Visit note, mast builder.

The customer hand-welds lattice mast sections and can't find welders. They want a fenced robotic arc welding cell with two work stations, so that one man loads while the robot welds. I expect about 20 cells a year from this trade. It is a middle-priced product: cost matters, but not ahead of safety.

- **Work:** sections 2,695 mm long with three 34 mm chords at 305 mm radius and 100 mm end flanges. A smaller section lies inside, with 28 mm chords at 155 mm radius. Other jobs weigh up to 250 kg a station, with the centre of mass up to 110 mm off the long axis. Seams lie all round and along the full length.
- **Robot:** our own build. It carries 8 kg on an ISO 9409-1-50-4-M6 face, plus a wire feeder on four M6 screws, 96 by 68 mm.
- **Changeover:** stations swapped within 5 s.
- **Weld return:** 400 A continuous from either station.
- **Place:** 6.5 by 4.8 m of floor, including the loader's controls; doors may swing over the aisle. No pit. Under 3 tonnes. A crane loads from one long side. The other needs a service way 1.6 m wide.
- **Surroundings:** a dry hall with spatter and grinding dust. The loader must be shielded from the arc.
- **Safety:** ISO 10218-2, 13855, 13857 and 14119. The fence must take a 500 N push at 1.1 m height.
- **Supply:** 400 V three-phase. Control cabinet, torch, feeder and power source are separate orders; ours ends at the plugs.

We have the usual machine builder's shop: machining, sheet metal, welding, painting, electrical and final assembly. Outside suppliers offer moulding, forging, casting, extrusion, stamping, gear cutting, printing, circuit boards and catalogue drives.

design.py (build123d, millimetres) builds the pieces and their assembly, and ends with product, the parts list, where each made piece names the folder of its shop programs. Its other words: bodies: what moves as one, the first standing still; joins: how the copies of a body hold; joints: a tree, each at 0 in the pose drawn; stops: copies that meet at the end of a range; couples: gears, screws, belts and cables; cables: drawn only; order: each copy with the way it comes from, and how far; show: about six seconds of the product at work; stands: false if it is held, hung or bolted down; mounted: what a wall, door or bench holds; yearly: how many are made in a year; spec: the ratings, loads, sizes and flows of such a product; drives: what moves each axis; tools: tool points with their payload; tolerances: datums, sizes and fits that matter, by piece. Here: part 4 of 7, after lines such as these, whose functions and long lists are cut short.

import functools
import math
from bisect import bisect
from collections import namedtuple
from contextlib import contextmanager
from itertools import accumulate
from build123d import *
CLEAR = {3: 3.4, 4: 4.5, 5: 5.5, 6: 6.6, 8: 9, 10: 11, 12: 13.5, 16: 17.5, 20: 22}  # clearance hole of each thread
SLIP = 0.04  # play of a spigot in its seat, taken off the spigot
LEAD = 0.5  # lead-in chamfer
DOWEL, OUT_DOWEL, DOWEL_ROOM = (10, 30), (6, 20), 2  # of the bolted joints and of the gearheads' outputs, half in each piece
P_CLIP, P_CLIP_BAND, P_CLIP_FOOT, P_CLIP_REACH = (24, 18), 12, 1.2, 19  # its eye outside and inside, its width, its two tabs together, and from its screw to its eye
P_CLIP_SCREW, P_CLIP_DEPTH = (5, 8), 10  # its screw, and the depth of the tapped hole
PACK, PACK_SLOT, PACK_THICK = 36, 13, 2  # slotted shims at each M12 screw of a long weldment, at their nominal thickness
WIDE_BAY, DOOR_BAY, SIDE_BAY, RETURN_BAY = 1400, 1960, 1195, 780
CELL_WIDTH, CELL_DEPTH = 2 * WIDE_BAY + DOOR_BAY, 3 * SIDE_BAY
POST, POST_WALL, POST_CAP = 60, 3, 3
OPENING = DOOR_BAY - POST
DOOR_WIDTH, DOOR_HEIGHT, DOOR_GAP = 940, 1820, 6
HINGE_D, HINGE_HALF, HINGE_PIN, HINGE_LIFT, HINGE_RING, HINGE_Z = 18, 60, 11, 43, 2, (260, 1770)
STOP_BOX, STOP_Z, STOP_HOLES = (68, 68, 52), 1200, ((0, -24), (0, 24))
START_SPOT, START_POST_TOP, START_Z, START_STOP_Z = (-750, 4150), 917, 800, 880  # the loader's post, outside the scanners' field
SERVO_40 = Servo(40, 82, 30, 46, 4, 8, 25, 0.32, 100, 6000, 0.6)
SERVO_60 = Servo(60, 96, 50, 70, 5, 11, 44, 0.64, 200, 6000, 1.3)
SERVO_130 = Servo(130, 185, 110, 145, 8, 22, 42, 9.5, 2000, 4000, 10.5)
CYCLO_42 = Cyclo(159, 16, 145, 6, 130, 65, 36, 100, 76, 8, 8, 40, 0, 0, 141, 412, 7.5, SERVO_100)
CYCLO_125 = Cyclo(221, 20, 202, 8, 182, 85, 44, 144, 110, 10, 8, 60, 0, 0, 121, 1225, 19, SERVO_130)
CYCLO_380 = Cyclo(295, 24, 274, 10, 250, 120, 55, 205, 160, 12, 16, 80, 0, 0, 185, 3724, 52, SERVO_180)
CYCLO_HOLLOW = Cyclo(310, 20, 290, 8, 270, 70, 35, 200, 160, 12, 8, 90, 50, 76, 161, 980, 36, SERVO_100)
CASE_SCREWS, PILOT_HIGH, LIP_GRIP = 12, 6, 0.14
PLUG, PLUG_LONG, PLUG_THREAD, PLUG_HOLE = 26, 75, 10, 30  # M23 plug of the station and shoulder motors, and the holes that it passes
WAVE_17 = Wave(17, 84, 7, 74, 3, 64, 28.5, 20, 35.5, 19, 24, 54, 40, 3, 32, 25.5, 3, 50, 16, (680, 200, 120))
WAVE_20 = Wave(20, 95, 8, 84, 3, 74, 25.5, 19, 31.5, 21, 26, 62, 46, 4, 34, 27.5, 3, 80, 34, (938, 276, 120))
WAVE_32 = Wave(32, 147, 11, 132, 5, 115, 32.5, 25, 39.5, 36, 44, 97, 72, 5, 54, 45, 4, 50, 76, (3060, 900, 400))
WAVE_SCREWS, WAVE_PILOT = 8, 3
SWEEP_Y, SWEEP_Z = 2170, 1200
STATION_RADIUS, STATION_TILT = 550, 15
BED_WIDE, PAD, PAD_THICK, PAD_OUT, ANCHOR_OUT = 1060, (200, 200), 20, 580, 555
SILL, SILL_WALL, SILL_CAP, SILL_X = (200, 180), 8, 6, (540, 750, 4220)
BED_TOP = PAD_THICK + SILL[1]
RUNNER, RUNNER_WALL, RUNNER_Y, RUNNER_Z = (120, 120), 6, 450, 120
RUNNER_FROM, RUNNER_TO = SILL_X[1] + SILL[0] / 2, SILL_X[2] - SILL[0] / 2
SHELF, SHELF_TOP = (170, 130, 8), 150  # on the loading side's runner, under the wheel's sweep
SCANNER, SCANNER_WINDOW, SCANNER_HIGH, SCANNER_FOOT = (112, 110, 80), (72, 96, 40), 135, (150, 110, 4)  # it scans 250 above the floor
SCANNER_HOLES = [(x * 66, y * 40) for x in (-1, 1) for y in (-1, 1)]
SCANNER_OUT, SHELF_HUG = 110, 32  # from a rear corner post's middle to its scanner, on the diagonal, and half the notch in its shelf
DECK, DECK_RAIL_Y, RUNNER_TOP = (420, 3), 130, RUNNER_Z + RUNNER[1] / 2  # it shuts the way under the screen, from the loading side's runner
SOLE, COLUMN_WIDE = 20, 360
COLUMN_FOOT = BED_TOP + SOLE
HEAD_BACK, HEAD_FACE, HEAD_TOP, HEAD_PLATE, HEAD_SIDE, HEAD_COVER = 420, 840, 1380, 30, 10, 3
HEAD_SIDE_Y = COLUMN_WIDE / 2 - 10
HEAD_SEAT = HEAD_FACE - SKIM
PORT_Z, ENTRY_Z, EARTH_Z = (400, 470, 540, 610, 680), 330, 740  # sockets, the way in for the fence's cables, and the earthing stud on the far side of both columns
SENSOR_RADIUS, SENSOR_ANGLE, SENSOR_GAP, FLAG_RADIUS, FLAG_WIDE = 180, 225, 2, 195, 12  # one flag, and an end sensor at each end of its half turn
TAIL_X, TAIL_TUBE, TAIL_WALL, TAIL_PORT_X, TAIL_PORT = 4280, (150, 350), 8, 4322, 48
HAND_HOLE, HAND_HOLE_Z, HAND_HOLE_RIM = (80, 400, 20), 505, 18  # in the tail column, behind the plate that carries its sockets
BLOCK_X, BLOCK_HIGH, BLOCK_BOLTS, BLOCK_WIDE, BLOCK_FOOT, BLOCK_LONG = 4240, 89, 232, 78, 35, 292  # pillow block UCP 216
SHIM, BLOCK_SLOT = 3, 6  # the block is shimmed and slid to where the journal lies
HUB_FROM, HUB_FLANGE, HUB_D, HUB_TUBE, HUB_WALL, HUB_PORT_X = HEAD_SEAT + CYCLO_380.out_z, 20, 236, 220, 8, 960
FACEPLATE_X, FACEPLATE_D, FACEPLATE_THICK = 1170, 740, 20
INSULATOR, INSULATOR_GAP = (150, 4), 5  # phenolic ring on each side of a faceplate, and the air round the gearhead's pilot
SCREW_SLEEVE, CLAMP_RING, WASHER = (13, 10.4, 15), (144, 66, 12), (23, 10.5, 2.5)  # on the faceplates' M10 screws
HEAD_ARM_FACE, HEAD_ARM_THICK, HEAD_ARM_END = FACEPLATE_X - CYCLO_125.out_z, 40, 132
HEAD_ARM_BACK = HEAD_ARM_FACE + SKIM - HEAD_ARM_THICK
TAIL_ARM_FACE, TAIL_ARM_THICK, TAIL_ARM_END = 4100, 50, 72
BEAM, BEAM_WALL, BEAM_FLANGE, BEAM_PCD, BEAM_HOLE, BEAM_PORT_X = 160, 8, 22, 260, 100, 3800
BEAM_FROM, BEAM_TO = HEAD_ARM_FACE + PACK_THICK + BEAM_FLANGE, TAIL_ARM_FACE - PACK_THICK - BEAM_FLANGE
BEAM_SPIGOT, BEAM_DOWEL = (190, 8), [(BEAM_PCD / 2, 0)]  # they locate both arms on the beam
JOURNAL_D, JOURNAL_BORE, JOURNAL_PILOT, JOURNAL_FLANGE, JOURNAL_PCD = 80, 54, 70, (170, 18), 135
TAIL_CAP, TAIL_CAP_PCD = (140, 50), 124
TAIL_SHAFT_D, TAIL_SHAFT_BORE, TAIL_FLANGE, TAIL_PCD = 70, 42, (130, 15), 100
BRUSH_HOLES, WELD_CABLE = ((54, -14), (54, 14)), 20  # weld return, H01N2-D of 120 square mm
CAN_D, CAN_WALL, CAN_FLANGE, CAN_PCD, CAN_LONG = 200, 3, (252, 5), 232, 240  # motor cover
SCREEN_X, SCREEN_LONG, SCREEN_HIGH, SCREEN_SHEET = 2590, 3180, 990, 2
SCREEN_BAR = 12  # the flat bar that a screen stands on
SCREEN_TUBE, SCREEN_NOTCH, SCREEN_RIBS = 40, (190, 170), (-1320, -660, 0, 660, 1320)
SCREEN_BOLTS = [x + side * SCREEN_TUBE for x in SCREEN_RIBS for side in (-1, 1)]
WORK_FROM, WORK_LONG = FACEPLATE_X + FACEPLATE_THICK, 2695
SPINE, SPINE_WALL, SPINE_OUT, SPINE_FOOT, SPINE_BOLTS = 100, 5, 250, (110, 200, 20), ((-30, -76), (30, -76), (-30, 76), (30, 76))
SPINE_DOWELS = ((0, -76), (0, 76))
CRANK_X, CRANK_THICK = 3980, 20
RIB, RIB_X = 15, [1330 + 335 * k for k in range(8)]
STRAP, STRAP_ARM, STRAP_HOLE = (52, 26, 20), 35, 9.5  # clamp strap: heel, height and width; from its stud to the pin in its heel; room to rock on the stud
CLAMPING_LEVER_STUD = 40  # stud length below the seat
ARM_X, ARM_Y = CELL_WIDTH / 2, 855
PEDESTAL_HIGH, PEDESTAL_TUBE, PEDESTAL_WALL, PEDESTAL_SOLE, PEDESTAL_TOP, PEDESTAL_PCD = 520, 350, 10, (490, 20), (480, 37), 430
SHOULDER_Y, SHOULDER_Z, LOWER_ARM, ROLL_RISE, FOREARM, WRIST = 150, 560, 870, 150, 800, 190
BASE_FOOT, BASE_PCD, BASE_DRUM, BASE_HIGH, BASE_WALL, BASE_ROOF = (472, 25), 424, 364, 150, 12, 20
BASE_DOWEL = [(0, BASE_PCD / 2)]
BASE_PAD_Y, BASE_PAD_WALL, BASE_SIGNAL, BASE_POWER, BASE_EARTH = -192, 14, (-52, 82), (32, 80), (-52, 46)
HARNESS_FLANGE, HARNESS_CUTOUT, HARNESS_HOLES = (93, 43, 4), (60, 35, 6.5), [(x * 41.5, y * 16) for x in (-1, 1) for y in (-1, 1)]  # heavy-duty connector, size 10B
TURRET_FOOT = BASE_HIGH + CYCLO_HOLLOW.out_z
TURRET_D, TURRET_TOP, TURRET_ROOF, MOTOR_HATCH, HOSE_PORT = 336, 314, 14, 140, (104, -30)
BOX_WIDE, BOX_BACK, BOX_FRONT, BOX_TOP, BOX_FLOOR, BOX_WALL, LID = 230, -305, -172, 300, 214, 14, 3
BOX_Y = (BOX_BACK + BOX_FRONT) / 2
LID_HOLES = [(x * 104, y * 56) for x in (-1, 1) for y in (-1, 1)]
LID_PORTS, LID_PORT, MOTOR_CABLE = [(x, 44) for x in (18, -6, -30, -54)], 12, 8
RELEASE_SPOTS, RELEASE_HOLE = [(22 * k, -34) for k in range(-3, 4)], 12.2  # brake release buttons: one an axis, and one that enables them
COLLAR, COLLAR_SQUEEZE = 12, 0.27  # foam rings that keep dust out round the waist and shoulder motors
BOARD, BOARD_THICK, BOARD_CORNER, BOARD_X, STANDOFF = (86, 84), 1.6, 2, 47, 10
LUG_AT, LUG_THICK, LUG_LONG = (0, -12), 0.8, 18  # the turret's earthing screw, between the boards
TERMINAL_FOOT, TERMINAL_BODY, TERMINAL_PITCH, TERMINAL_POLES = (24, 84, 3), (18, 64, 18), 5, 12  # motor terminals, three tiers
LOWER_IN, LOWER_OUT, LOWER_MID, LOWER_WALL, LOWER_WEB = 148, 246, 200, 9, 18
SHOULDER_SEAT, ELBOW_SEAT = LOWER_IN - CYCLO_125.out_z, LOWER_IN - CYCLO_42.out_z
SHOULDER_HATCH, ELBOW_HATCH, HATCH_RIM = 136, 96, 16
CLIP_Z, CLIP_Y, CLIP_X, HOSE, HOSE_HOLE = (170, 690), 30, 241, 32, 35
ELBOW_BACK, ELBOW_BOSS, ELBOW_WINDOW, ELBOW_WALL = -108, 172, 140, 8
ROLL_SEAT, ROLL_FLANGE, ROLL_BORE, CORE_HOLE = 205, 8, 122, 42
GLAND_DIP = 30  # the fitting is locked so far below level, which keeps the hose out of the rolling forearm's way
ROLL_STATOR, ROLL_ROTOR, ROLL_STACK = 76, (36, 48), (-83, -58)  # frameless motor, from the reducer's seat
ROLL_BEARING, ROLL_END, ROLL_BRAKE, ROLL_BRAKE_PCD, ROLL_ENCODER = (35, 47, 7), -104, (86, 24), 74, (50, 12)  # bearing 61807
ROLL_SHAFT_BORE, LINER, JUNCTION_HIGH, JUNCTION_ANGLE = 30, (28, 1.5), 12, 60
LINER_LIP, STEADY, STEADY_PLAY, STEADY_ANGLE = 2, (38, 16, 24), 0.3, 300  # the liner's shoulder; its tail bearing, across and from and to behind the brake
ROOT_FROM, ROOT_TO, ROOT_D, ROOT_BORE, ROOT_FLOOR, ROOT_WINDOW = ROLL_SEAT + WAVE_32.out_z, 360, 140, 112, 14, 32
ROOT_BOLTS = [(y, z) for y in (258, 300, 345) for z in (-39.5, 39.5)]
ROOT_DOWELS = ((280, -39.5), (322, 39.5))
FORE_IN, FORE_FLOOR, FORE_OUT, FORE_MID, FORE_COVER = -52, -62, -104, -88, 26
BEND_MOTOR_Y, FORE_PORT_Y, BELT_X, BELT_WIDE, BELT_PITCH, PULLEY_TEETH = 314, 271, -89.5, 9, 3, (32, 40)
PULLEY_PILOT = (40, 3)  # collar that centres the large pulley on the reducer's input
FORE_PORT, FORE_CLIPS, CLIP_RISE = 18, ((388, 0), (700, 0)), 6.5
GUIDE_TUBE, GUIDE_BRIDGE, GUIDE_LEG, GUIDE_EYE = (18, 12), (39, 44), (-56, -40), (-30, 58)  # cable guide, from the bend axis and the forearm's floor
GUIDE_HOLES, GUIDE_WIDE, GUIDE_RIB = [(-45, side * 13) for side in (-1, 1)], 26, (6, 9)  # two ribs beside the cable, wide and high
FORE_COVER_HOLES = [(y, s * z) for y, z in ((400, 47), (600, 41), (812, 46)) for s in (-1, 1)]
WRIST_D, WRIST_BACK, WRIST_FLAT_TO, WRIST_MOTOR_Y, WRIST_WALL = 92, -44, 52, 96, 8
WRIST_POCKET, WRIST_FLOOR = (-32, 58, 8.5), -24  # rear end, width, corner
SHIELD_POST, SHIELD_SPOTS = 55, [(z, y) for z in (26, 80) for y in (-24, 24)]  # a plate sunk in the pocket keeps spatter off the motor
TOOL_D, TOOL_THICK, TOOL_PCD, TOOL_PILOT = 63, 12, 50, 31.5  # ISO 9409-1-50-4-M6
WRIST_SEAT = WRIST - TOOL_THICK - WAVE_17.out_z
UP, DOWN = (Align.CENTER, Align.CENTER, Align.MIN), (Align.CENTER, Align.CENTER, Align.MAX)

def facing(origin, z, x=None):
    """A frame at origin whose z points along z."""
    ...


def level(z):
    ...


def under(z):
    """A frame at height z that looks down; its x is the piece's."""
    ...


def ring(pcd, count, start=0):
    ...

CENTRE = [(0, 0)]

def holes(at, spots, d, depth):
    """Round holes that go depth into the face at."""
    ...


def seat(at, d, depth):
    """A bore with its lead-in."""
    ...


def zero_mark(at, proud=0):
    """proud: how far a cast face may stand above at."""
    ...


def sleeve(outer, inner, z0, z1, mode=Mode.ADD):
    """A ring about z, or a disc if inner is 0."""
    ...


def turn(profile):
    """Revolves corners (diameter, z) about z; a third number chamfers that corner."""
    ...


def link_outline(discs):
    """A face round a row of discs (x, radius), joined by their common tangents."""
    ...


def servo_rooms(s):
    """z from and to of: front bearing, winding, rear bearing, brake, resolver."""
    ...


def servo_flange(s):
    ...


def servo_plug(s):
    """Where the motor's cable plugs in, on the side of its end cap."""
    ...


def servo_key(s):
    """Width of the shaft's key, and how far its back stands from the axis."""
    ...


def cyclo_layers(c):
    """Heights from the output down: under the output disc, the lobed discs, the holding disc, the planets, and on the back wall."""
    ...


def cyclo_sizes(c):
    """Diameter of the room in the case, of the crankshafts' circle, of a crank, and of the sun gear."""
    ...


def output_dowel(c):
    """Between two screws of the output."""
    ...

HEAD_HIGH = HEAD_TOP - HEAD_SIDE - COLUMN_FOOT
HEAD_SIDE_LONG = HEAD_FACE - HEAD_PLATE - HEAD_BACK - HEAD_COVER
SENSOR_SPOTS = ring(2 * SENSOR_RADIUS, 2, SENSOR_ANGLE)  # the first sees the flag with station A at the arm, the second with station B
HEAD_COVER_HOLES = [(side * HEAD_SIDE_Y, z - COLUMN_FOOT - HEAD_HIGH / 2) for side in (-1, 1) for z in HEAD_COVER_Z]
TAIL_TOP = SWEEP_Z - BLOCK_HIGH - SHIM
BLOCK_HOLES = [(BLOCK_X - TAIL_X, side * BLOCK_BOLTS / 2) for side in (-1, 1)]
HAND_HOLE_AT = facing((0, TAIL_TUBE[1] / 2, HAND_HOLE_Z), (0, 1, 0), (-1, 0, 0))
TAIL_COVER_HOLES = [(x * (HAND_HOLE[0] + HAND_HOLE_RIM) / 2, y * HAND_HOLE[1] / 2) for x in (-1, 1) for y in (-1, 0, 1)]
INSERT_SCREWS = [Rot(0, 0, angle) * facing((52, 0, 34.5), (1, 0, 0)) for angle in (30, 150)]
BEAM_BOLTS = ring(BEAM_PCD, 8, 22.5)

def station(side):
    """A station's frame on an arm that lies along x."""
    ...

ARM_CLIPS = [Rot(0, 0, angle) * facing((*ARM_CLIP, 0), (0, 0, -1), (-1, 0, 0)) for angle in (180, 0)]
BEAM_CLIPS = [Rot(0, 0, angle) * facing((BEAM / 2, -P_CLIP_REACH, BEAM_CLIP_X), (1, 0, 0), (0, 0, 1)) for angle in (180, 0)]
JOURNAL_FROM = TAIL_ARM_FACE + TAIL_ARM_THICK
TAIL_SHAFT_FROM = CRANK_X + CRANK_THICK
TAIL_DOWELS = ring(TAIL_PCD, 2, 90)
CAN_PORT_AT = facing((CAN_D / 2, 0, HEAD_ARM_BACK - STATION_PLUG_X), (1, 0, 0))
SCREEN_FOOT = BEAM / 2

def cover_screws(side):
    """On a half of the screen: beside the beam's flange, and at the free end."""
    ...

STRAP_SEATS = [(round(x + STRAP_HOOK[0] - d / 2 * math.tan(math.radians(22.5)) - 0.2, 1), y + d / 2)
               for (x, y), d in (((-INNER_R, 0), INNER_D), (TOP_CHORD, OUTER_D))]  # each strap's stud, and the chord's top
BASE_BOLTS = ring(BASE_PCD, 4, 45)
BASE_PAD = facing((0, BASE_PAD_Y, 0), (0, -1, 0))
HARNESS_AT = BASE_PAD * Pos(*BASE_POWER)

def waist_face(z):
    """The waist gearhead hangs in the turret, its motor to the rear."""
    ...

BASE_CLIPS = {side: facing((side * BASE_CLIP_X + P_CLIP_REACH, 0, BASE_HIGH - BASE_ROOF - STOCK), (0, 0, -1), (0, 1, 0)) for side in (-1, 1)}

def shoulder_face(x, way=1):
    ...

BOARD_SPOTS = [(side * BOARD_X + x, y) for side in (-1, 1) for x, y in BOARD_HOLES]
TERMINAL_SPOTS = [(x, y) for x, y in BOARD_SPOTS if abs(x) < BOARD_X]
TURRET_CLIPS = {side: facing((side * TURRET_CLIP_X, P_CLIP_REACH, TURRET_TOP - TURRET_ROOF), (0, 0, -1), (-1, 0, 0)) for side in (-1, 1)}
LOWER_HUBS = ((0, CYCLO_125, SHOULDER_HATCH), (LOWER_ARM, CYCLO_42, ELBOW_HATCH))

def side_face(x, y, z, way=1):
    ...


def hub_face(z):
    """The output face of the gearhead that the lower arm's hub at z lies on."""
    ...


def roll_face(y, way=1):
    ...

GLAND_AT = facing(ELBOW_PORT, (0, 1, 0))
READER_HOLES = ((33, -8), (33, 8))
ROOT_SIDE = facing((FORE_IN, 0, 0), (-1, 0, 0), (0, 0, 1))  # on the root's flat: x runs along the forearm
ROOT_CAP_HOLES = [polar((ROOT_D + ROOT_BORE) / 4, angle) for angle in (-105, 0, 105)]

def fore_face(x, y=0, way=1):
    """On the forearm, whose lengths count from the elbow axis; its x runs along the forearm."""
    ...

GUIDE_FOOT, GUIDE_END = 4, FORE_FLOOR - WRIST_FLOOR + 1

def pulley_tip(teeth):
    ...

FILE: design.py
def toothed(teeth, bore):
    """The rim of an HTD 3M pulley between its flanges, centred on z = 0."""
    tip = pulley_tip(teeth)
    with BuildSketch() as rim:
        Circle(tip / 2)
        with PolarLocations(tip / 2 - 0.35, teeth):
            Circle(0.93, mode=Mode.SUBTRACT)
        Circle(bore / 2, mode=Mode.SUBTRACT)
    extrude(rim.sketch, 5, both=True)
    for z in (-6, 5):
        sleeve(tip + 5, bore, z, z + 1)


def make_motor_pulley():
    s, (key, back) = SERVO_60, servo_key(SERVO_60)
    with BuildPart() as pulley:
        toothed(PULLEY_TEETH[0], s.shaft)
        sleeve(22, s.shaft, -14, -6)
        with Locations((back / 2 + 0.1, 0, -4)):
            Box(back + 0.2, key, 20, mode=Mode.SUBTRACT)
        holes(facing((-11, 0, -10), (-1, 0, 0)), CENTRE, 4, 7)
    return pulley.part


def make_bend_pulley():
    w, (collar, high) = WAVE_20, PULLEY_PILOT
    with BuildPart() as pulley:
        toothed(PULLEY_TEETH[1], w.bore)
        sleeve(collar, 0, -6 - high, -6)
        seat(under(-6 - high), w.in_d, high)
        holes(level(6), ring(w.in_pcd, 3), CLEAR[w.in_m], 12)
    return pulley.part


def make_belt():
    """Round the motor's pulley at the origin; its teeth are left off."""
    discs = [(x, pulley_tip(teeth) / 2) for x, teeth in zip((0, FOREARM - BEND_MOTOR_Y), PULLEY_TEETH)]
    with BuildPart() as belt:
        extrude(link_outline([(x, r + 1.2) for x, r in discs]) - link_outline(discs), BELT_WIDE / 2, both=True)
    return belt.part


WRIST_SIDE = FORE_IN + WAVE_20.out_z


def wrist_blank():
    """About the flange's axis, z, from the wrist centre."""
    w, floor, s = WAVE_17, WRIST_MOTOR_Y + WRIST_WALL, SERVO_40
    with BuildPart() as wrist:
        turn([(0, WRIST_BACK), (WRIST_D, WRIST_BACK), (WRIST_D, WRIST_SEAT, 2), (w.body, WRIST_SEAT, LEAD), (w.body, floor), (s.spigot, floor), (s.spigot, WRIST_MOTOR_Y - 4), (0, WRIST_MOTOR_Y - 4)])
        fillet(wrist.edges().filter_by(GeomType.CIRCLE).sort_by(Axis.Z)[0], 14)
    return wrist.part


def wrist_face(x, way):
    return facing((x, 0, 0), (way, 0, 0), (0, 0, 1))


def wrist_pocket():
    rear, wide, corner = WRIST_POCKET
    with BuildSketch() as pocket, Locations(((rear + WRIST_MOTOR_Y) / 2, 0)):
        RectangleRounded(WRIST_MOTOR_Y - rear, wide, corner)
    return pocket.sketch


def make_wrist():
    b, w, s = WAVE_20, WAVE_17, SERVO_40
    flat = wrist_face(WRIST_SIDE - WAVE_PILOT, -1)
    with BuildPart() as wrist:
        add(wrist_blank())
        with Locations(flat * Pos(WRIST_FLAT_TO - 60, 0)):
            Box(120, WRIST_D, 20, align=UP, mode=Mode.SUBTRACT)
        holes(flat, CENTRE, b.out_d, WAVE_PILOT)
        holes(flat, CENTRE, GUIDE_TUBE[0] + 0.5, 14)
        holes(flat, ring(b.out_pcd, WAVE_SCREWS), CLEAR[b.out_m], 14)
        extrude(wrist_face(WRIST_FLOOR, 1) * wrist_pocket(), WRIST_D, mode=Mode.SUBTRACT)
        holes(wrist_face(WRIST_FLOOR, 1), SHIELD_SPOTS, 3, 8)
        holes(level(WRIST_SEAT), ring(w.pcd, WAVE_SCREWS), w.m, 10)
        holes(level(WRIST_MOTOR_Y + WRIST_WALL), ring(s.pcd, 4, 45), CLEAR[s.m], WRIST_WALL)
        holes(facing((-WRIST_D / 2, 0, WRIST_SEAT - w.tail - 4.5), (-1, 0, 0)), CENTRE, 5.5, 18)  # way to the coupling's set screw
        zero_mark(Rot(0, 0, 230) * facing((WRIST_D / 2, 0, 0), (1, 0, 0)))
    return wrist.part


def make_wrist_shield():
    with BuildPart() as shield:
        extrude(offset(wrist_pocket(), -0.4), LID)
        holes(level(LID), SHIELD_SPOTS, CLEAR[3], LID)
    return shield.part


def make_coupling():
    """Keyed on the flange motor's shaft, and screwed to the reducer's input at z = 0."""
    w, s, (key, back) = WAVE_17, SERVO_40, servo_key(SERVO_40)
    with BuildPart() as coupling:
        turn([(s.shaft + 0.02, -9, 0.3), (w.in_d + 4, -9, LEAD), (w.in_d + 4, 2, 0.3), (w.in_d, 2, 0.3), (w.in_d, 0), (s.shaft + 0.02, 0)])
        holes(level(0), ring(w.in_pcd, 3), CLEAR[w.in_m], 9)
        holes(facing((-w.in_d / 2 - 2, 0, -4.5), (-1, 0, 0)), CENTRE, 4, w.in_d / 2)
        with Locations((back / 2 + 0.1, 0, 0)):
            Box(back + 0.2, key, 9, align=DOWN, mode=Mode.SUBTRACT)
    return coupling.part


def make_tool_flange():
    """It lies on the reducer's output at z = 0."""
    w, face = WAVE_17, level(TOOL_THICK)
    with BuildPart() as flange:
        turn([(0, 0), (w.out_d, 0), (w.out_d, -WAVE_PILOT, 0.3), (TOOL_D, -WAVE_PILOT, LEAD), (TOOL_D, TOOL_THICK, LEAD), (TOOL_PILOT, TOOL_THICK, LEAD), (TOOL_PILOT, TOOL_THICK - 6), (0, TOOL_THICK - 6)])
        holes(face, ring(w.out_pcd, WAVE_SCREWS), CLEAR[w.out_m], TOOL_THICK)
        holes(face, ring(w.out_pcd, WAVE_SCREWS), 6.5, 4)
        holes(face, ring(TOOL_PCD, 4, 22.5), 6, TOOL_THICK + WAVE_PILOT)
        holes(face, ring(TOOL_PCD, 1, 67.5), 6, 7)
        zero_mark(facing((0, TOOL_D / 2, 2), (0, 1, 0)))
    return flange.part


# ================================================================ Places, in the order of assembly

# Screws that carry a drive are of class 12.9, and they and all set screws go in with thread locker.

PLACES, BODIES, JOINS, STEPS = {}, {"floor": []}, [], [[]]
MOUNTED = []  # feet that the site's floor anchors hold
X, Y, Z = Vector(1, 0, 0), Vector(0, 1, 0), Vector(0, 0, 1)


def point(at, *p):
    return [round(v, 3) for v in (at * Pos(*p)).position] if p else [round(v, 3) for v in at.position]


def heading(at, way=Z):
    return [round(v, 6) for v in (at * Pos(way)).position - at.position]


def place(piece, at, on="floor"):
    """One more copy of a piece, on the body named; gives the copy's name."""
    PLACES.setdefault(piece, []).append(at)
    BODIES.setdefault(on, []).append(name := f"{piece}-{len(PLACES[piece])}")
    return name


def way_in(way, travel, then):
    """then: further moves, in the cell's frame, where one doesn't lead out."""
    return {"path": [list(Vector(way) * travel), *map(list, then)]} if then else {"from": list(way), "travel": travel}


def step(names, way, travel, then=()):
    STEPS[-1].append({"put": names, **(way_in(way, travel, then) if STEPS[-1] else {})})


def put(piece, at, way=Z, travel=80, on="floor", join=None, to=(), then=()):
    """Places a copy that comes from way, in its own frame, and joins it to others."""
    step([name := place(piece, at, on)], heading(at, way), travel, then)
    JOINS.extend([name, other, join] for other in to)
    return name


def weld(piece, at, *to, way=Z, travel=80, on="floor"):
    """MAG fillet welds."""
    return put(piece, at, way, travel, on, "weld", to)


def fasten(piece, at, spots, travel, on="floor", then=()):
    """Like pieces that go in side by side, against z of at."""
    step(names := [place(piece, at * Pos(*spot), on) for spot in spots], heading(at), travel, then)
    return names


def units(pieces, at, spots, travel, on, turned=0):
    """The same, for bought units of several parts."""
    step([place(piece, at * Pos(*spot) * Rot(0, 0, turned), on) for spot in spots for piece in pieces], heading(at), travel)


def screws(m, length, at, spots, on="floor", travel=None, then=()):
    return fasten(f"Screw M{m}x{length}", at, spots, travel or length + 2, on, then)


def bush(piece, at, wall, on="floor", travel=25):
    """Rubber, pushed into a hole of the copy wall."""
    return put(piece, at, Z, travel, on, "press", [wall])


def p_clips(piece, at, seats, on="floor"):
    """Each is closed round its cable and screwed to its seat on the piece at."""
    for spot in seats:
        put(piece, at * spot, travel=10, on=on)
        screws(*P_CLIP_SCREW, at * spot * level(P_CLIP_FOOT), CENTRE, on)


def dowels(piece, at, spots, into, on="floor", long=DOWEL[1], travel=None):
    """Pressed half way into the face at of the copy into."""
    JOINS.extend([pin, into, "press"] for pin in fasten(piece, at * level(-long / 2), spots, travel or long / 2 + 2, on))

def shim(at, spots, angle, on):
    """Packs that are slipped in from that angle, between the face at and a weldment's flange."""
    at, spots = at * Rot(0, 0, angle), [Vector(spot).rotate(Axis.Z, -angle) for spot in spots]
    step([place("Shim pack", at * Pos(spot), on) for spot in spots], heading(at, X), PACK + 7, [Vector(heading(at)) * 30])


def rivet_nuts(n, at, spots, tube):
    JOINS.extend([nut, tube, "crimp"] for nut in fasten(f"Rivet nut M{n.m}", at, spots, 20))


@contextmanager
def built_aside(name, way, travel, then=()):
    STEPS.append([])
    yield
    steps = STEPS.pop()
    STEPS[-1].append({"group": name, "steps": steps})
    STEPS[-1].append({"put": ["@" + name], **way_in(way, travel, then)})


AXES = {}  # of each driven axis: its frame, its motor's frame, the motor's two parts, the reducer's two parts


def fit_servo(s, at, on, axis, then=()):
    """Gives the stator's and the rotor's names."""
    name, (front, _, rear, _, _) = f"Servo {s.side}", servo_rooms(s)
    parts = [place(f"{name} stator", at, on), place(f"{name} rotor", at, f"{axis} rotor")]
    parts += [place(f"{name} {part}", at, on) for part in ("case", "brake", "resolver")] + [place(f"{name} bearing", at * level(z), on) for z, _ in (front, rear)]
    step(parts, heading(at, -Z), s.nose + 2, then)
    return parts[:2]


def pin_for_output(c, at, into, on, piece="Output dowel"):
    """A diamond pin, pressed on the bench into the copy that will lie on a gearhead's output face at; its lands stand square to the radius."""
    put(piece, at * Pos(*output_dowel(c)[0]) * Rot(0, 0, 180 / c.out_count) * under(0), Z, 25, on, "press", [into])


def fit_cyclo(c, at, on, moves, axis, length):
    """Seats a gearhead, screws it down with screws of that length, and plugs its motor on."""
    name, motor, (top, lobes, hold, _, _), s = f"Gearhead {c.od}", at * Pos(c.offset, 0, -c.depth), cyclo_layers(c), c.motor
    pinion, carrier = place(f"{name} pinion", motor, f"{axis} rotor"), place(f"{name} carrier", at, moves)
    parts = [place(f"{name} case", at, on), carrier, pinion, place(f"{name} seal", at, on)]
    parts += [place(f"{name} bearing", at * level(z), on) for z in (hold + 0.5, top + 0.5)]
    parts += [place(f"{name} disc", at * level(z), moves) for z in (lobes + 0.25, (top + lobes) / 2 + 0.25)]
    parts += [place(f"{name} crank", at * Pos(*spot), moves) for spot in ring(cyclo_sizes(c)[1], 3)]
    if c.bore:
        parts.append(carrier := place(f"{name} centre gear", at, moves))
    step(parts, heading(at), c.depth + 5)
    screws(c.m, length, at * level(c.flange), ring(c.pcd, CASE_SCREWS), on, c.out_z + length + 10)
    AXES[axis] = at, motor, fit_servo(s, motor, on, axis), [pinion, carrier]
    JOINS.append([pinion, AXES[axis][2][1], "press"])
    screws(s.m, {6: 25, 8: 30, 12: 40}[s.m], motor * under(-servo_flange(s)), ring(s.pcd, 4, 45), on)


def fit_wave(w, at, on, moves, spins):
    """Gives the input's and the output's names."""
    name = f"Strain wave {w.size}"
    parts = [place(f"{name} input", at, spins), place(f"{name} output", at, moves), place(f"{name} case", at, on)]
    step(parts, heading(at), w.tail + 5)
    return parts[:2]


# ---- Positioner frame
BED = Pos(0, SWEEP_Y, 0)
SWEEP = facing((0, SWEEP_Y, SWEEP_Z), (1, 0, 0))  # its z is the cell's x
SCANNER_AT = BED * Pos(CELL_WIDTH / 2, RUNNER_Y + (RUNNER[0] + SHELF[1]) / 2, SHELF_TOP)
sills = []
with built_aside("positioner frame", Z, 300):
    for x in SILL_X:
        across = BED * facing((x, 0, BED_TOP - SILL[1] / 2), (0, 1, 0))
        sills.append(weld("Sill", across * level(SILL_CAP - BED_WIDE / 2), way=X, travel=250))
        for side in (-1, 1):
            weld("Sill cap", across * Rot(0, 90 + 90 * side, 0) * level(BED_WIDE / 2 - SILL_CAP), sills[-1])
            MOUNTED.append(weld("Floor pad", BED * Pos(x, 0) * Rot(0, 0, 90 + 90 * side) * Pos(0, PAD_OUT - PAD[1] / 2), sills[-1], way=-Z))
        if x == SILL_X[0]:
            with built_aside("head column", Z, 80):  # its seat is milled before it goes on the sills
                head_sole = put("Head sole", BED * Pos((HEAD_BACK + HEAD_FACE) / 2, 0, BED_TOP))
                head = [weld("Head plate", SWEEP * level(HEAD_FACE - HEAD_PLATE), head_sole, way=Y)]
                for piece, side in (("Head side", -1), ("Head socket side", 1)):
                    head.append(weld(piece, BED * facing((HEAD_BACK + HEAD_COVER, side * HEAD_SIDE_Y + HEAD_SIDE / 2, 0), (0, -1, 0)), head_sole, head[0], way=Y))
                weld("Head top", BED * Pos((HEAD_BACK + HEAD_FACE) / 2, 0, HEAD_TOP - HEAD_SIDE), *head)
    JOINS.extend([head_sole, sill, "weld"] for sill in sills[:2])
    for side in (-1, 1):
        runner = weld("Runner", BED * facing((RUNNER_FROM, side * RUNNER_Y, RUNNER_Z), (1, 0, 0)), *sills[1:], way=Y, travel=200)
    weld("Scanner shelf", SCANNER_AT * level(-SHELF[2]), runner, way=Y)
    rail = weld("Deck rail", BED * facing((RUNNER_FROM, DECK_RAIL_Y, RUNNER_TOP - POST / 2), (1, 0, 0)), *sills[1:], way=-Y, travel=200)
    weld("Deck", BED * Pos((RUNNER_FROM + RUNNER_TO) / 2, DECK[0] / 2, RUNNER_TOP), runner, rail, way=Y, travel=600)  # stitched
    tail = weld("Tail sole", BED * Pos(TAIL_X, 0, BED_TOP), sills[2])
    tail = weld("Tail column", BED * Pos(TAIL_X, 0), tail)
    weld("Tail top", BED * Pos(TAIL_X, 0, TAIL_TOP - SOLE), tail)

fit_cyclo(CYCLO_380, SWEEP * level(HEAD_SEAT), "floor", "wheel", "sweep", 45)
fasten("End sensor", SWEEP * level(HUB_FROM - SENSOR_GAP), SENSOR_SPOTS, 120, then=[Y * 800])
HEAD_ENTRY, HEAD_EARTH, *HEAD_PORTS = [BED * facing((HEAD_BACK + HEAD_COVER + HEAD_SIDE_LONG / 2, HEAD_SIDE_Y + HEAD_SIDE / 2, z), (0, 1, 0)) for z in (ENTRY_Z, EARTH_Z, *PORT_Z[:3])]
TAIL_DOOR = BED * Pos(TAIL_X, 0) * HAND_HOLE_AT
TAIL_ENTRY, *TAIL_PORTS = [BED * facing((TAIL_X, TAIL_TUBE[1] / 2 + TAIL_WALL, z), (0, 1, 0)) for z in (ENTRY_Z, *PORT_Z)]
TAIL_EARTH = TAIL_DOOR * Pos(0, EARTH_Z - HAND_HOLE_Z)
for at in (HEAD_EARTH, TAIL_EARTH):
    put("Earth stud", at, travel=30)
bush("Cable bush", HEAD_ENTRY, "Head socket side-1")
bush("Tail bush", BED * Pos(TAIL_PORT_X, 0, TAIL_TOP), "Tail top-1", travel=30)
for piece, at in zip(("Safety socket", "Signal socket", "Power socket"), HEAD_PORTS):
    put(piece, at, travel=20)
with built_aside("tail cover", Y, 40):
    bush("Curtain cable bush", TAIL_ENTRY, put("Tail cover", TAIL_DOOR))
    for piece, at in zip(("Safety socket", "Weld socket", "Weld socket", "Power socket", "Power socket"), TAIL_PORTS):
        put(piece, at, travel=20)
screws(5, 16, TAIL_DOOR * level(TAIL_WALL), TAIL_COVER_HOLES)
HEAD_DOOR = BED * facing((HEAD_BACK + HEAD_COVER, 0, COLUMN_FOOT + HEAD_HIGH / 2), (-1, 0, 0))
put("Head cover", HEAD_DOOR * Rot(0, 0, 180))
screws(5, 12, HEAD_DOOR * Rot(0, 0, 180) * level(HEAD_COVER), HEAD_COVER_HOLES)
put("Scanner", SCANNER_AT)
screws(5, 12, SCANNER_AT * level(SCANNER_FOOT[2]), SCANNER_HOLES)
put("Deck lip", BED * facing(((RUNNER_FROM + RUNNER_TO) / 2, 0, RUNNER_TOP + DECK[1]), (0, 0, -1), (0, 1, 0)), -Z, 100, join="glue", to=["Deck-1"])

# ---- The wheel
WHEEL = SWEEP * Rot(0, 0, -STATION_TILT)
STATIONS = {"station A": WHEEL * station(-1), "station B": WHEEL * station(1)}
PLUGS = {}
with built_aside("head arm", X, 60):
    with built_aside("hub", X, 10):
        hub_flange = put("Hub flange", SWEEP * level(HUB_FROM) * Rot(0, 0, SENSOR_ANGLE), on="wheel")
        hub = weld("Hub tube", WHEEL, hub_flange, on="wheel")
        head_arm = weld("Head arm", WHEEL * level(HEAD_ARM_BACK), hub, on="wheel")
        pin_for_output(CYCLO_380, SWEEP * level(HUB_FROM), hub_flange, "wheel")
        for side in (-1, 1):
            bush("Hub bush", WHEEL * facing((side * HUB_TUBE / 2, 0, HUB_PORT_X), (side, 0, 0)), hub, "wheel")
    for axis, at in STATIONS.items():
        fit_cyclo(CYCLO_125, at * level(HEAD_ARM_FACE), "wheel", axis + " fixture", axis, 35)
        can = at * under(HEAD_ARM_BACK)
        with built_aside(axis + " can", -X, CAN_LONG + 5):
            weld("Can end", can * level(CAN_LONG - CAN_WALL), tube := weld("Can tube", can, put("Can flange", can, on="wheel"), on="wheel"), on="wheel")
            bush("Can bush", can * CAN_PORT_AT, tube, "wheel")
        screws(5, 16, can * level(CAN_FLANGE[1]), ring(CAN_PCD, 4, 45), "wheel")
        PLUGS[axis] = AXES[axis][1] * facing(servo_plug(SERVO_130), (1, 0, 0))
        put("Motor plug", PLUGS[axis], travel=PLUG_LONG, on="wheel")
screws(12, 40, SWEEP * level(HUB_FROM + HUB_FLANGE), ring(CYCLO_380.out_pcd, CYCLO_380.out_count), "wheel")
dowels("Frame dowel", SWEEP * level(HEAD_ARM_FACE), BEAM_DOWEL, head_arm, "wheel")
with built_aside("centre beam", X, 20, [Z * 400]):
    beam = put("Centre beam", SWEEP, on="wheel")
    weld("Beam flange", SWEEP * under(BEAM_FROM), beam, on="wheel")
    weld("Beam flange", SWEEP * level(BEAM_TO), beam, on="wheel")
    for side in (-1, 1):
        bush("Weld cable bush", SWEEP * facing((side * BEAM / 2, 0, BEAM_PORT_X), (side, 0, 0)), beam, "wheel")
# The beam is too long for the mill, so its flanges are trued by shims, in steps of 0.025: at the head until its far spigot runs within 0.3, at the tail until the journal does
for spot in BEAM_BOLTS:
    shim(SWEEP * level(HEAD_ARM_FACE), [spot], math.degrees(math.atan2(spot[1], spot[0])), "wheel")
    screws(12, 50, SWEEP * level(BEAM_FROM), [spot], "wheel", 150, [Vector(heading(SWEEP, Vector(spot))) * 3])
tail_shafts = {}
with built_aside("tail arm", X, 20, [Z * 500]):
    dowels("Frame dowel", SWEEP * under(TAIL_ARM_FACE), BEAM_DOWEL, put("Tail arm", WHEEL * level(TAIL_ARM_FACE), on="wheel"), "wheel")
    put("Journal", SWEEP * level(JOURNAL_FROM), travel=20, on="wheel")
    screws(12, 40, SWEEP * level(JOURNAL_FROM + JOURNAL_FLANGE[1]), ring(JOURNAL_PCD, 6), "wheel")
    for axis, at in STATIONS.items():
        inside = at * level(TAIL_ARM_FACE)
        step([place("Tail bearing outer", inside, "wheel"), place("Tail bearing inner", inside, axis + " fixture")], heading(at, -Z), 35)
        put("Tail cap", inside * under(0), on="wheel")
        screws(6, 60, inside * under(-TAIL_CAP[1]), ring(TAIL_CAP_PCD, 4, 45), "wheel")
        put("Weld brush", inside * under(-TAIL_CAP[1]), on="wheel")
        screws(6, 30, inside * under(-TAIL_CAP[1] - 20), BRUSH_HOLES, "wheel")
        with built_aside(axis + " tail shaft", -X, 170):
            tail_shafts[axis] = put("Tail shaft", at * level(TAIL_SHAFT_FROM), on=axis + " fixture")
            put("Tail sleeve", at * level(TAIL_SHAFT_FROM), Z, 60, axis + " fixture", "glue", [tail_shafts[axis]])
for spot in BEAM_BOLTS:
    shim(SWEEP * under(TAIL_ARM_FACE), [spot], math.degrees(math.atan2(spot[1], spot[0])), "wheel")
    screws(12, 50, SWEEP * under(BEAM_TO), [spot], "wheel")
p_clips("Weld cable clip", SWEEP, BEAM_CLIPS, "wheel")
p_clips("Weld cable clip", WHEEL * level(TAIL_ARM_FACE), ARM_CLIPS, "wheel")
put("Block shim", BED * Pos(BLOCK_X, 0, TAIL_TOP), Y, 350)
step([place("Pillow block", SWEEP * level(BLOCK_X)), place("Pillow block insert", SWEEP * level(BLOCK_X), "wheel")], list(X), 100)
for at in INSERT_SCREWS:
    put("Insert screw", SWEEP * level(BLOCK_X) * at * level(-SLIP / 2), travel=20, on="wheel")
screws(20, 60, BED * Pos(TAIL_X, 0, TAIL_TOP + SHIM + BLOCK_FOOT), BLOCK_HOLES)

for angle in (0, 180):
    at = SWEEP * Rot(0, 0, angle) * Pos(SCREEN_TUBE / 2, 0, SCREEN_X)
    upward = lambda x, z: at * facing((0, z, x), (0, 1, 0))
    with built_aside(f"screen {angle // 180 + 1}", Z if angle == 0 else -Y, 700):
        foot = put("Screen foot", at * Pos(0, SCREEN_FOOT + SCREEN_BAR / 2), on="wheel")
        ribs = [weld("Screen rib", upward(x, SCREEN_FOOT + SCREEN_BAR), foot, on="wheel") for x in SCREEN_RIBS]
        rail = weld("Screen rail", at * Pos(0, SCREEN_HIGH - SCREEN_TUBE / 2, -SCREEN_LONG / 2), *ribs, way=Y, on="wheel")
        for side in (-1, 1):
            end = weld("Screen end", upward(side * (SCREEN_LONG - SCREEN_TUBE) / 2, SCREEN_NOTCH[1]), rail, way=X, on="wheel")
            back = -SCREEN_TUBE / 2 - SCREEN_SHEET * (side < 0)
            weld("Screen tail sheet" if side > 0 else "Screen sheet", at * facing((back, 0, 0), (-side, 0, 0), (0, 0, side)), foot, rail, end, way=Z * side, on="wheel")  # stitched
    screws(8, 20, upward(0, SCREEN_FOOT + SCREEN_BAR), [(0, x) for x in SCREEN_BOLTS], "wheel", then=[Vector(heading(at, X)) * 800])
    away = Vector(heading(at, X)) * -800
    for side in (-1, 1):  # on the sheets' bare face; they come in past the arms' ends
        sheet = at * facing((-SCREEN_TUBE / 2 - SCREEN_SHEET * (side < 0), 0, 0), (-side, 0, 0), (0, 0, side))
        put("Screen tail cover" if side > 0 else "Screen cover", sheet * level(side * SCREEN_SHEET), Y, 300, "wheel", then=[away])
        fasten("Pane screw", sheet * (level(2 * SCREEN_SHEET) if side > 0 else under(-SCREEN_SHEET)), [(x, side * y) for x, y in cover_screws(side)], 20, "wheel", [Vector(heading(at, Y)) * 300, away])

middle_ribs = {}
for axis, at in STATIONS.items():
    on, face = axis + " fixture", at * level(WORK_FROM)
    bolts = ring(CYCLO_125.out_pcd, CYCLO_125.out_count)
    with built_aside(axis + " faceplate", X, 20):
        faceplate = put("Faceplate", at * level(FACEPLATE_X), on=on)
        put("Insulator", at * level(FACEPLATE_X), -Z, 20, on)
        pin_for_output(CYCLO_125, at * level(FACEPLATE_X), faceplate, on, "Insulating dowel")
    fasten("Screw sleeve", face, bolts, 20, on)
    put("Insulator", face, travel=20, on=on)
    put("Clamp ring", face * level(INSULATOR[1]), travel=20, on=on)
    fasten("Washer M10", heads := face * level(INSULATOR[1] + CLAMP_RING[2]), bolts, 10, on)
    screws(10, 55, heads * level(WASHER[2]), bolts, on)
    foot = face * Pos(SPINE_OUT, 0, PACK_THICK)
    with built_aside(on, Z, 900):
        spine = put("Spine", foot * level(SPINE_FOOT[2]), on=on)
        weld("Spine foot", foot, spine, way=-Z, on=on)
        weld("Crank", at * level(CRANK_X), spine, on=on)
        ribs = [weld("Rib", at * level(x), spine, way=-X, on=on) for x in RIB_X]
    middle_ribs[axis] = ribs[len(ribs) // 2]  # carries the work nearest to its centre of mass
    dowels("Fixture dowel", face * Pos(SPINE_OUT, 0), SPINE_DOWELS, faceplate, on, travel=40)
    for side in (-1, 1):  # the foot is shimmed until the crank's dowel holes meet the tail shaft's
        shim(face * Pos(SPINE_OUT, 0), [spot for spot in SPINE_BOLTS if spot[1] * side > 0], 90 * side, on)
    screws(12, 40, foot * level(SPINE_FOOT[2]), SPINE_BOLTS, on)
    dowels("Fixture dowel", at * under(TAIL_SHAFT_FROM), TAIL_DOWELS, tail_shafts[axis], on, travel=40)
    screws(12, 35, at * under(CRANK_X), ring(TAIL_PCD, 4, 45), on)
    if axis == "station A":
        put("Mast section", face, -X, 700, on)
    for (x, y), used in zip(STRAP_SEATS, (slice(None), slice(1, None, 2))):
        ledge, spots = at * facing((x, y, RIB / 2), (0, 1, 0)), [(0, -z) for z in RIB_X[used]]
        JOINS.extend([pin, rib, "press"] for pin, rib in zip(fasten("Strap pin", ledge * Pos(STRAP_ARM, 0, -OUT_DOWEL[1] / 2), spots, 12, on), ribs[used]))
        step([place("Strap", at * Pos(x, y, z + (RIB - STRAP[2]) / 2), on) for z in RIB_X[used]], heading(at, Y), 12)
        units(("Lever insert", "Clamping lever"), ledge * level(STRAP[1]), spots, CLAMPING_LEVER_STUD + 2, on, 180)

# ---- Arm
FLOOR_SPOT = Pos(ARM_X, ARM_Y, 0)
ARM = FLOOR_SPOT * level(PEDESTAL_HIGH)
SHOULDER = ARM * Pos(0, SHOULDER_Y, SHOULDER_Z)
ELBOW = SHOULDER * level(LOWER_ARM)
FORE = ELBOW * level(ROLL_RISE)
ROLL = FORE * facing((0, 0, 0), (0, 1, 0))  # its z runs along the forearm
HAND = ROLL * level(FOREARM)
BOX = ARM * Pos(0, BOX_Y, 0)
with built_aside("pedestal", Z, 100):
    MOUNTED.append(sole := put("Pedestal sole", FLOOR_SPOT))
    top = weld("Pedestal top", ARM * level(-PEDESTAL_TOP[1]), weld("Pedestal tube", FLOOR_SPOT, sole))
dowels("Frame dowel", ARM, BASE_DOWEL, top)

with built_aside("arm foot", Z, 100):
    put("Turret", ARM, on="turret")
    p_clips("P-clip", ARM, TURRET_CLIPS.values(), "turret")
    fit_cyclo(CYCLO_HOLLOW, ARM * waist_face(TURRET_FOOT), "turret", "floor", "waist", 35)
    with built_aside("base", -Z, 30):
        pin_for_output(CYCLO_HOLLOW, ARM * waist_face(BASE_HIGH), put("Base", ARM), "floor")
    screws(12, 40, ARM * under(BASE_HIGH - BASE_ROOF), ring(CYCLO_HOLLOW.out_pcd, CYCLO_HOLLOW.out_count))
    put("Signal socket", ARM_SIGNAL := ARM * BASE_PAD * Pos(*BASE_SIGNAL), travel=20)
    put("Earth stud", ARM_EARTH := ARM * BASE_PAD * Pos(*BASE_EARTH), travel=30)
    put("Harness socket", ARM_POWER := ARM * HARNESS_AT, travel=25)
    screws(4, 12, ARM_POWER * level(HARNESS_FLANGE[2]), HARNESS_HOLES)
    p_clips("P-clip", ARM, BASE_CLIPS.values())
screws(16, 55, ARM * level(BASE_FOOT[1]), BASE_BOLTS)
put("Earth lug", LUG := BOX * Pos(*LUG_AT, BOX_FLOOR), travel=100, on="turret")
screws(4, 6, LUG * level(LUG_THICK), [(0, 0)], "turret")
fasten("Standoff", BOX * level(BOX_FLOOR), BOARD_SPOTS, 10, "turret")
for piece, side in (("Measuring board", -1), ("Brake board", 1)):
    put(piece, BOX * Pos(side * BOARD_X, 0, BOX_FLOOR + STANDOFF), travel=100, on="turret")
BOARD_TOP = BOX * level(BOX_FLOOR + STANDOFF + BOARD_THICK)
TERMINALS = BOARD_TOP * level(STANDOFF)
screws(3, 6, BOARD_TOP, [spot for spot in BOARD_SPOTS if spot not in TERMINAL_SPOTS], "turret")
fasten("Standoff", BOARD_TOP, TERMINAL_SPOTS, 10, "turret")
put("Motor terminals", TERMINALS, on="turret")
screws(3, 8, TERMINALS * level(TERMINAL_FOOT[2]), TERMINAL_SPOTS, "turret")
with built_aside("box lid", Z, 80):
    put("Box lid", BOX * level(BOX_TOP), on="turret")
    fasten("Release button", BOX * level(BOX_TOP + LID), RELEASE_SPOTS, 25, "turret")
    step([place("Release nut", BOX * Pos(*spot, BOX_TOP), "turret") for spot in RELEASE_SPOTS], -Z, 25)
screws(5, 12, BOX * level(BOX_TOP + LID), LID_HOLES, "turret")
fasten("Grommet", BOX * level(BOX_TOP + LID), LID_PORTS, 20, "turret")
bush("Hose bush", ARM * Pos(*HOSE_PORT, TURRET_TOP + 1), "Turret-1", "turret")
bush("Waist collar", ARM * Pos(0, -CYCLO_HOLLOW.offset, TURRET_TOP - COLLAR), "Turret-1", "turret", 120)

fit_cyclo(CYCLO_125, ARM * shoulder_face(SHOULDER_SEAT) * Rot(0, 0, 180), "turret", "lower arm", "shoulder", 35)
bush("Shoulder collar", ARM * shoulder_face(-27, -1), "Turret-1", "turret", 150)
put("Motor plug", SHOULDER_PLUG := AXES["shoulder"][1] * facing(servo_plug(SERVO_130), (1, 0, 0)), travel=PLUG_THREAD + 2, on="turret")
with built_aside("lower arm", X, 20):
    lower_arm = put("Lower arm", SHOULDER, on="lower arm")
    for z, c, _ in LOWER_HUBS:
        pin_for_output(c, SHOULDER * hub_face(z), lower_arm, "lower arm")
screws(10, 35, SHOULDER * side_face(LOWER_IN + LOWER_WEB, 0, 0), ring(CYCLO_125.out_pcd, CYCLO_125.out_count), "lower arm")
with built_aside("elbow", -X, 20):
    bush("Core plug", ELBOW * roll_face(0.5, -1), put("Elbow housing", ELBOW, on="elbow housing"), "elbow housing")
    put("Hose gland", HOSE_END := ELBOW * GLAND_AT * Rot(0, 0, GLAND_DIP), travel=120, on="elbow housing")
    fit_cyclo(CYCLO_42, ELBOW * side_face(ELBOW_SEAT, 0, 0), "elbow housing", "lower arm", "elbow", 30)
screws(8, 30, ELBOW * side_face(LOWER_IN + LOWER_WEB, 0, 0), ring(CYCLO_42.out_pcd, CYCLO_42.out_count), "lower arm")
for piece, at, hatch, on in (("Shoulder cap", SHOULDER * side_face(LOWER_OUT, 0, 0), SHOULDER_HATCH, "lower arm"), ("Elbow cap", ELBOW * side_face(LOWER_OUT, 0, 0), ELBOW_HATCH, "lower arm"),
                             ("Motor cap", ELBOW * side_face(ELBOW_BACK, 0, 0, -1), ELBOW_WINDOW, "elbow housing")):
    put(piece, at, travel=10, on=on)
    screws(4, 12, at * level(4), ring(hatch + HATCH_RIM, 4, 45), on)
CLIPS = [SHOULDER * side_face(CLIP_X, CLIP_Y, z) for z in CLIP_Z]
for piece, at, m, length, thick in zip(("Hose clip", "Loop clip"), CLIPS, (5, 8), (12, 20), (4, 8)):
    put(piece, at, travel=10, on="lower arm")
    screws(m, length, at * level(thick), CENTRE, "lower arm")

DRIVE = ROLL * level(ROLL_SEAT)
BRAKE = DRIVE * under(ROLL_END)
with built_aside("roll drive", Y, 170):
    can = put("Roll housing", DRIVE, on="elbow housing")
    step([place("Roll bearing outer", at := DRIVE * level(ROLL_STACK[0] - 9 - ROLL_BEARING[2]), "elbow housing"), race := place("Roll bearing inner", at, "roll rotor")], list(Y), 110)
    JOINS.append(["Roll bearing outer-1", can, "glue"])
    stator = put("Roll stator", DRIVE, Z, 90, "elbow housing", "glue", [can])
    with built_aside("roll shaft", Y, 150):
        gears = fit_wave(WAVE_32, DRIVE, "elbow housing", "forearm", "roll rotor")
        shaft = put("Roll shaft", DRIVE, -Z, 10, "roll rotor", "glue", [race])
        screws(4, 10, DRIVE * under(-WAVE_32.tail - 6), ring(WAVE_32.in_pcd, 3), "roll rotor")
        AXES["roll"] = DRIVE, DRIVE, [stator, put("Roll rotor", DRIVE, -Z, 100, "roll rotor", "glue", [shaft])], gears
    step([place("Roll brake", BRAKE, "elbow housing"), disc := place("Roll brake disc", BRAKE, "roll rotor")], list(-Y), 50)
    JOINS.append([disc, shaft, "glue"])
    screws(4, 30, BRAKE * level(ROLL_BRAKE[1]), ring(ROLL_BRAKE_PCD, 3), "elbow housing")
    put("Encoder ring", BRAKE * level(ROLL_BRAKE[1]), Z, 20, "roll rotor", "glue", [shaft])
    put("Encoder reader", reader := BRAKE * level(ROLL_BRAKE[1]) * Rot(0, 0, 180), travel=20, on="elbow housing")
    screws(3, 16, reader * level(ROLL_ENCODER[1]), READER_HOLES, "elbow housing")
    put("Roll junction", JUNCTION := BRAKE * level(ROLL_BRAKE[1]) * Rot(0, 0, JUNCTION_ANGLE), travel=20, on="elbow housing")
    screws(3, 16, JUNCTION * level(JUNCTION_HIGH), READER_HOLES, "elbow housing")
    put("Liner steady", at := BRAKE * level(ROLL_BRAKE[1]) * Rot(0, 0, STEADY_ANGLE), travel=30, on="elbow housing")
    screws(3, 30, at * level(STEADY[2]), READER_HOLES, "elbow housing")
screws(5, 30, DRIVE * level(WAVE_32.flange), ring(WAVE_32.pcd, WAVE_SCREWS), "elbow housing", 100)
with built_aside("forearm root", Y, 200):
    liner = put("Liner", DRIVE, -Z, 20, "forearm", "glue", [root := put("Forearm root", ROLL, on="forearm")])
screws(5, 25, ROLL * level(ROOT_FROM + ROOT_FLOOR), ring(WAVE_32.out_pcd, WAVE_SCREWS), "forearm")
bush("Liner grip", ROLL * level(ROOT_FROM + ROOT_FLOOR), liner, "forearm")
JOINS.extend([pin, root, "press"] for pin in fasten("Forearm dowel", ROLL * ROOT_SIDE * level(-7), ROOT_DOWELS, 15, "forearm"))

BEND = FORE * fore_face(FORE_IN, FOREARM)
BEND_MOTOR = FORE * fore_face(FORE_IN, BEND_MOTOR_Y, -1)
FORE_DECK = FORE * fore_face(FORE_FLOOR, 0, -1)
with built_aside("forearm", -X, 140):
    bush("Forearm bush", FORE_DECK * Pos(FORE_PORT_Y, 0), trough := put("Forearm", FORE, on="forearm"), "forearm")
    JOINS.extend([clip, trough, "glue"] for clip in fasten("Cable clip", FORE_DECK, FORE_CLIPS, 50, "forearm"))
    motor = fit_servo(SERVO_60, BEND_MOTOR * Rot(0, 0, 180), "forearm", "bend")
    screws(5, 16, BEND_MOTOR * level(FORE_IN - FORE_FLOOR), ring(SERVO_60.pcd, 4, 45), "forearm")
    small = put("Motor pulley", at := BEND_MOTOR * Rot(0, 0, 180) * level(FORE_IN - BELT_X), travel=25, on="bend rotor")
    put("Set screw", at * facing((SERVO_60.shaft / -2 - 5, 0, -10), (-1, 0, 0)), travel=22, on="bend rotor", then=[X * -80])
    AXES["bend"] = BEND, BEND_MOTOR, motor, fit_wave(WAVE_20, BEND, "forearm", "wrist", "bend input")
    screws(3, 16, BEND * level(WAVE_20.flange), ring(WAVE_20.pcd, WAVE_SCREWS), "forearm")
    large = put("Bend pulley", at := BEND * under(BELT_X - FORE_IN), travel=20, on="bend input")
    screws(3, 16, at * level(6), ring(WAVE_20.in_pcd, 3), "bend input")
screws(6, 20, FORE_DECK, ROOT_BOLTS, "forearm")
STEPS[-1].append({"put": [belt := place("Belt", BEND_MOTOR * level(FORE_IN - BELT_X), "forearm")], "in_place": "wound"})
put("Bend guide", GUIDE := FORE_DECK * Pos(FOREARM, 0), travel=90, on="forearm")
screws(3, 12, GUIDE * level(GUIDE_FOOT), GUIDE_HOLES, "forearm", 60)
put("Forearm cover", at := FORE * fore_face(FORE_OUT, 0, -1), travel=30, on="forearm")
screws(4, 12, at * level(3), FORE_COVER_HOLES, "forearm")
put("Root cap", ROLL * level(ROOT_TO), travel=10, on="forearm")
screws(4, 12, ROLL * level(ROOT_TO + 3), ROOT_CAP_HOLES, "forearm")

TWIST = HAND * level(WRIST_SEAT)
TWIST_MOTOR = HAND * level(WRIST_MOTOR_Y)
TOOL = TWIST * level(WAVE_17.out_z)
put("Wrist", HAND, X, 10, "wrist")
screws(4, 16, HAND * wrist_face(WRIST_FLOOR, 1), ring(WAVE_20.out_pcd, WAVE_SCREWS), "wrist")

motor = fit_servo(SERVO_40, TWIST_MOTOR, "wrist", "flange", [X * 80])
screws(4, 14, TWIST_MOTOR * level(WRIST_WALL), ring(SERVO_40.pcd, 4, 45), "wrist")
put("Wrist plug", TWIST_PLUG := TWIST_MOTOR * facing(servo_plug(SERVO_40), (1, 0, 0)), travel=40, on="wrist")
fasten("Shield post", deck := HAND * wrist_face(WRIST_FLOOR, 1), SHIELD_SPOTS, 80, "wrist")
put("Wrist shield", deck * level(SHIELD_POST), travel=25, on="wrist")
screws(3, 8, deck * level(SHIELD_POST + LID), SHIELD_SPOTS, "wrist")
with built_aside("flange reducer", Y, 60):
    AXES["flange"] = TWIST, TWIST_MOTOR, motor, fit_wave(WAVE_17, TWIST, "wrist", "tool flange", "flange rotor")
    put("Coupling", TWIST * level(-WAVE_17.tail), -Z, 10, "flange rotor")
    screws(3, 12, TWIST * under(-WAVE_17.tail - 9), ring(WAVE_17.in_pcd, 3), "flange rotor")
screws(3, 12, TWIST * level(WAVE_17.flange), ring(WAVE_17.pcd, WAVE_SCREWS), "wrist", 60, [Z * 200])
put("Set screw", TWIST * facing((-SERVO_40.shaft / 2 - 5, 0, -WAVE_17.tail - 4.5), (-1, 0, 0)), travel=60, on="flange rotor")
put("Tool flange", TOOL, travel=10, on="tool flange")
screws(3, 12, TOOL * level(TOOL_THICK - 4), ring(WAVE_17.out_pcd, WAVE_SCREWS), "tool flange", 30, [Z * 200])

# ---- Fence. In the frame of a bay or of a post, -y is the cell's outside
GATE_X = (WIDE_BAY, WIDE_BAY + DOOR_BAY)
CORNERS = [Pos(x, y) * Rot(0, 0, 90 * k) for k, (x, y) in enumerate(((0, 0), (CELL_WIDTH, 0), (CELL_WIDTH, CELL_DEPTH), (0, CELL_DEPTH)))]
CORNER_SCANNERS = {k: CORNERS[k] * Rot(0, 0, 135) * Pos(0, SCANNER_OUT, SHELF_TOP) for k in (2, 3)}  # each looks along a side and along the loading side
POSTS = [("Corner post" if k else "Reset post", at, False) for k, at in enumerate(CORNERS)]
POSTS += [("Line post", Pos(x, k * SIDE_BAY) * Rot(0, 0, angle), True) for x, angle in ((0, -90), (CELL_WIDTH, 90)) for k in (1, 2)]
POSTS += [("Stop post", LEFT_END := Pos(RETURN_BAY, CELL_DEPTH) * Rot(0, 0, 180), False), ("Line post", RIGHT_END := Pos(CELL_WIDTH - RETURN_BAY, CELL_DEPTH) * Rot(0, 0, 180), False)]
POSTS += [("Gate post", Pos(x, 0), False) for x in GATE_X]
POSTS += [("Start post", START_POST := Pos(*START_SPOT) * Rot(0, 0, -90), False)]
BUTTON_SEATS = {"Stop post": [(-90, STOP_Z)], "Gate post": [(90, STOP_Z)], "Reset post": [(180, STOP_Z)], "Start post": [(-90, START_STOP_Z), (-90, START_Z)]}
DOORS = {"left door": (1, "Left"), "right door": (-1, "Right")}  # the way each leaf lies from its hinges
POST_AT = {}  # the post's name at each place


def hinge_at(hand, z=0):
    return Pos(CELL_WIDTH / 2 - hand * (OPENING - DOOR_GAP) / 2, -(POST + HINGE_D) / 2, z)
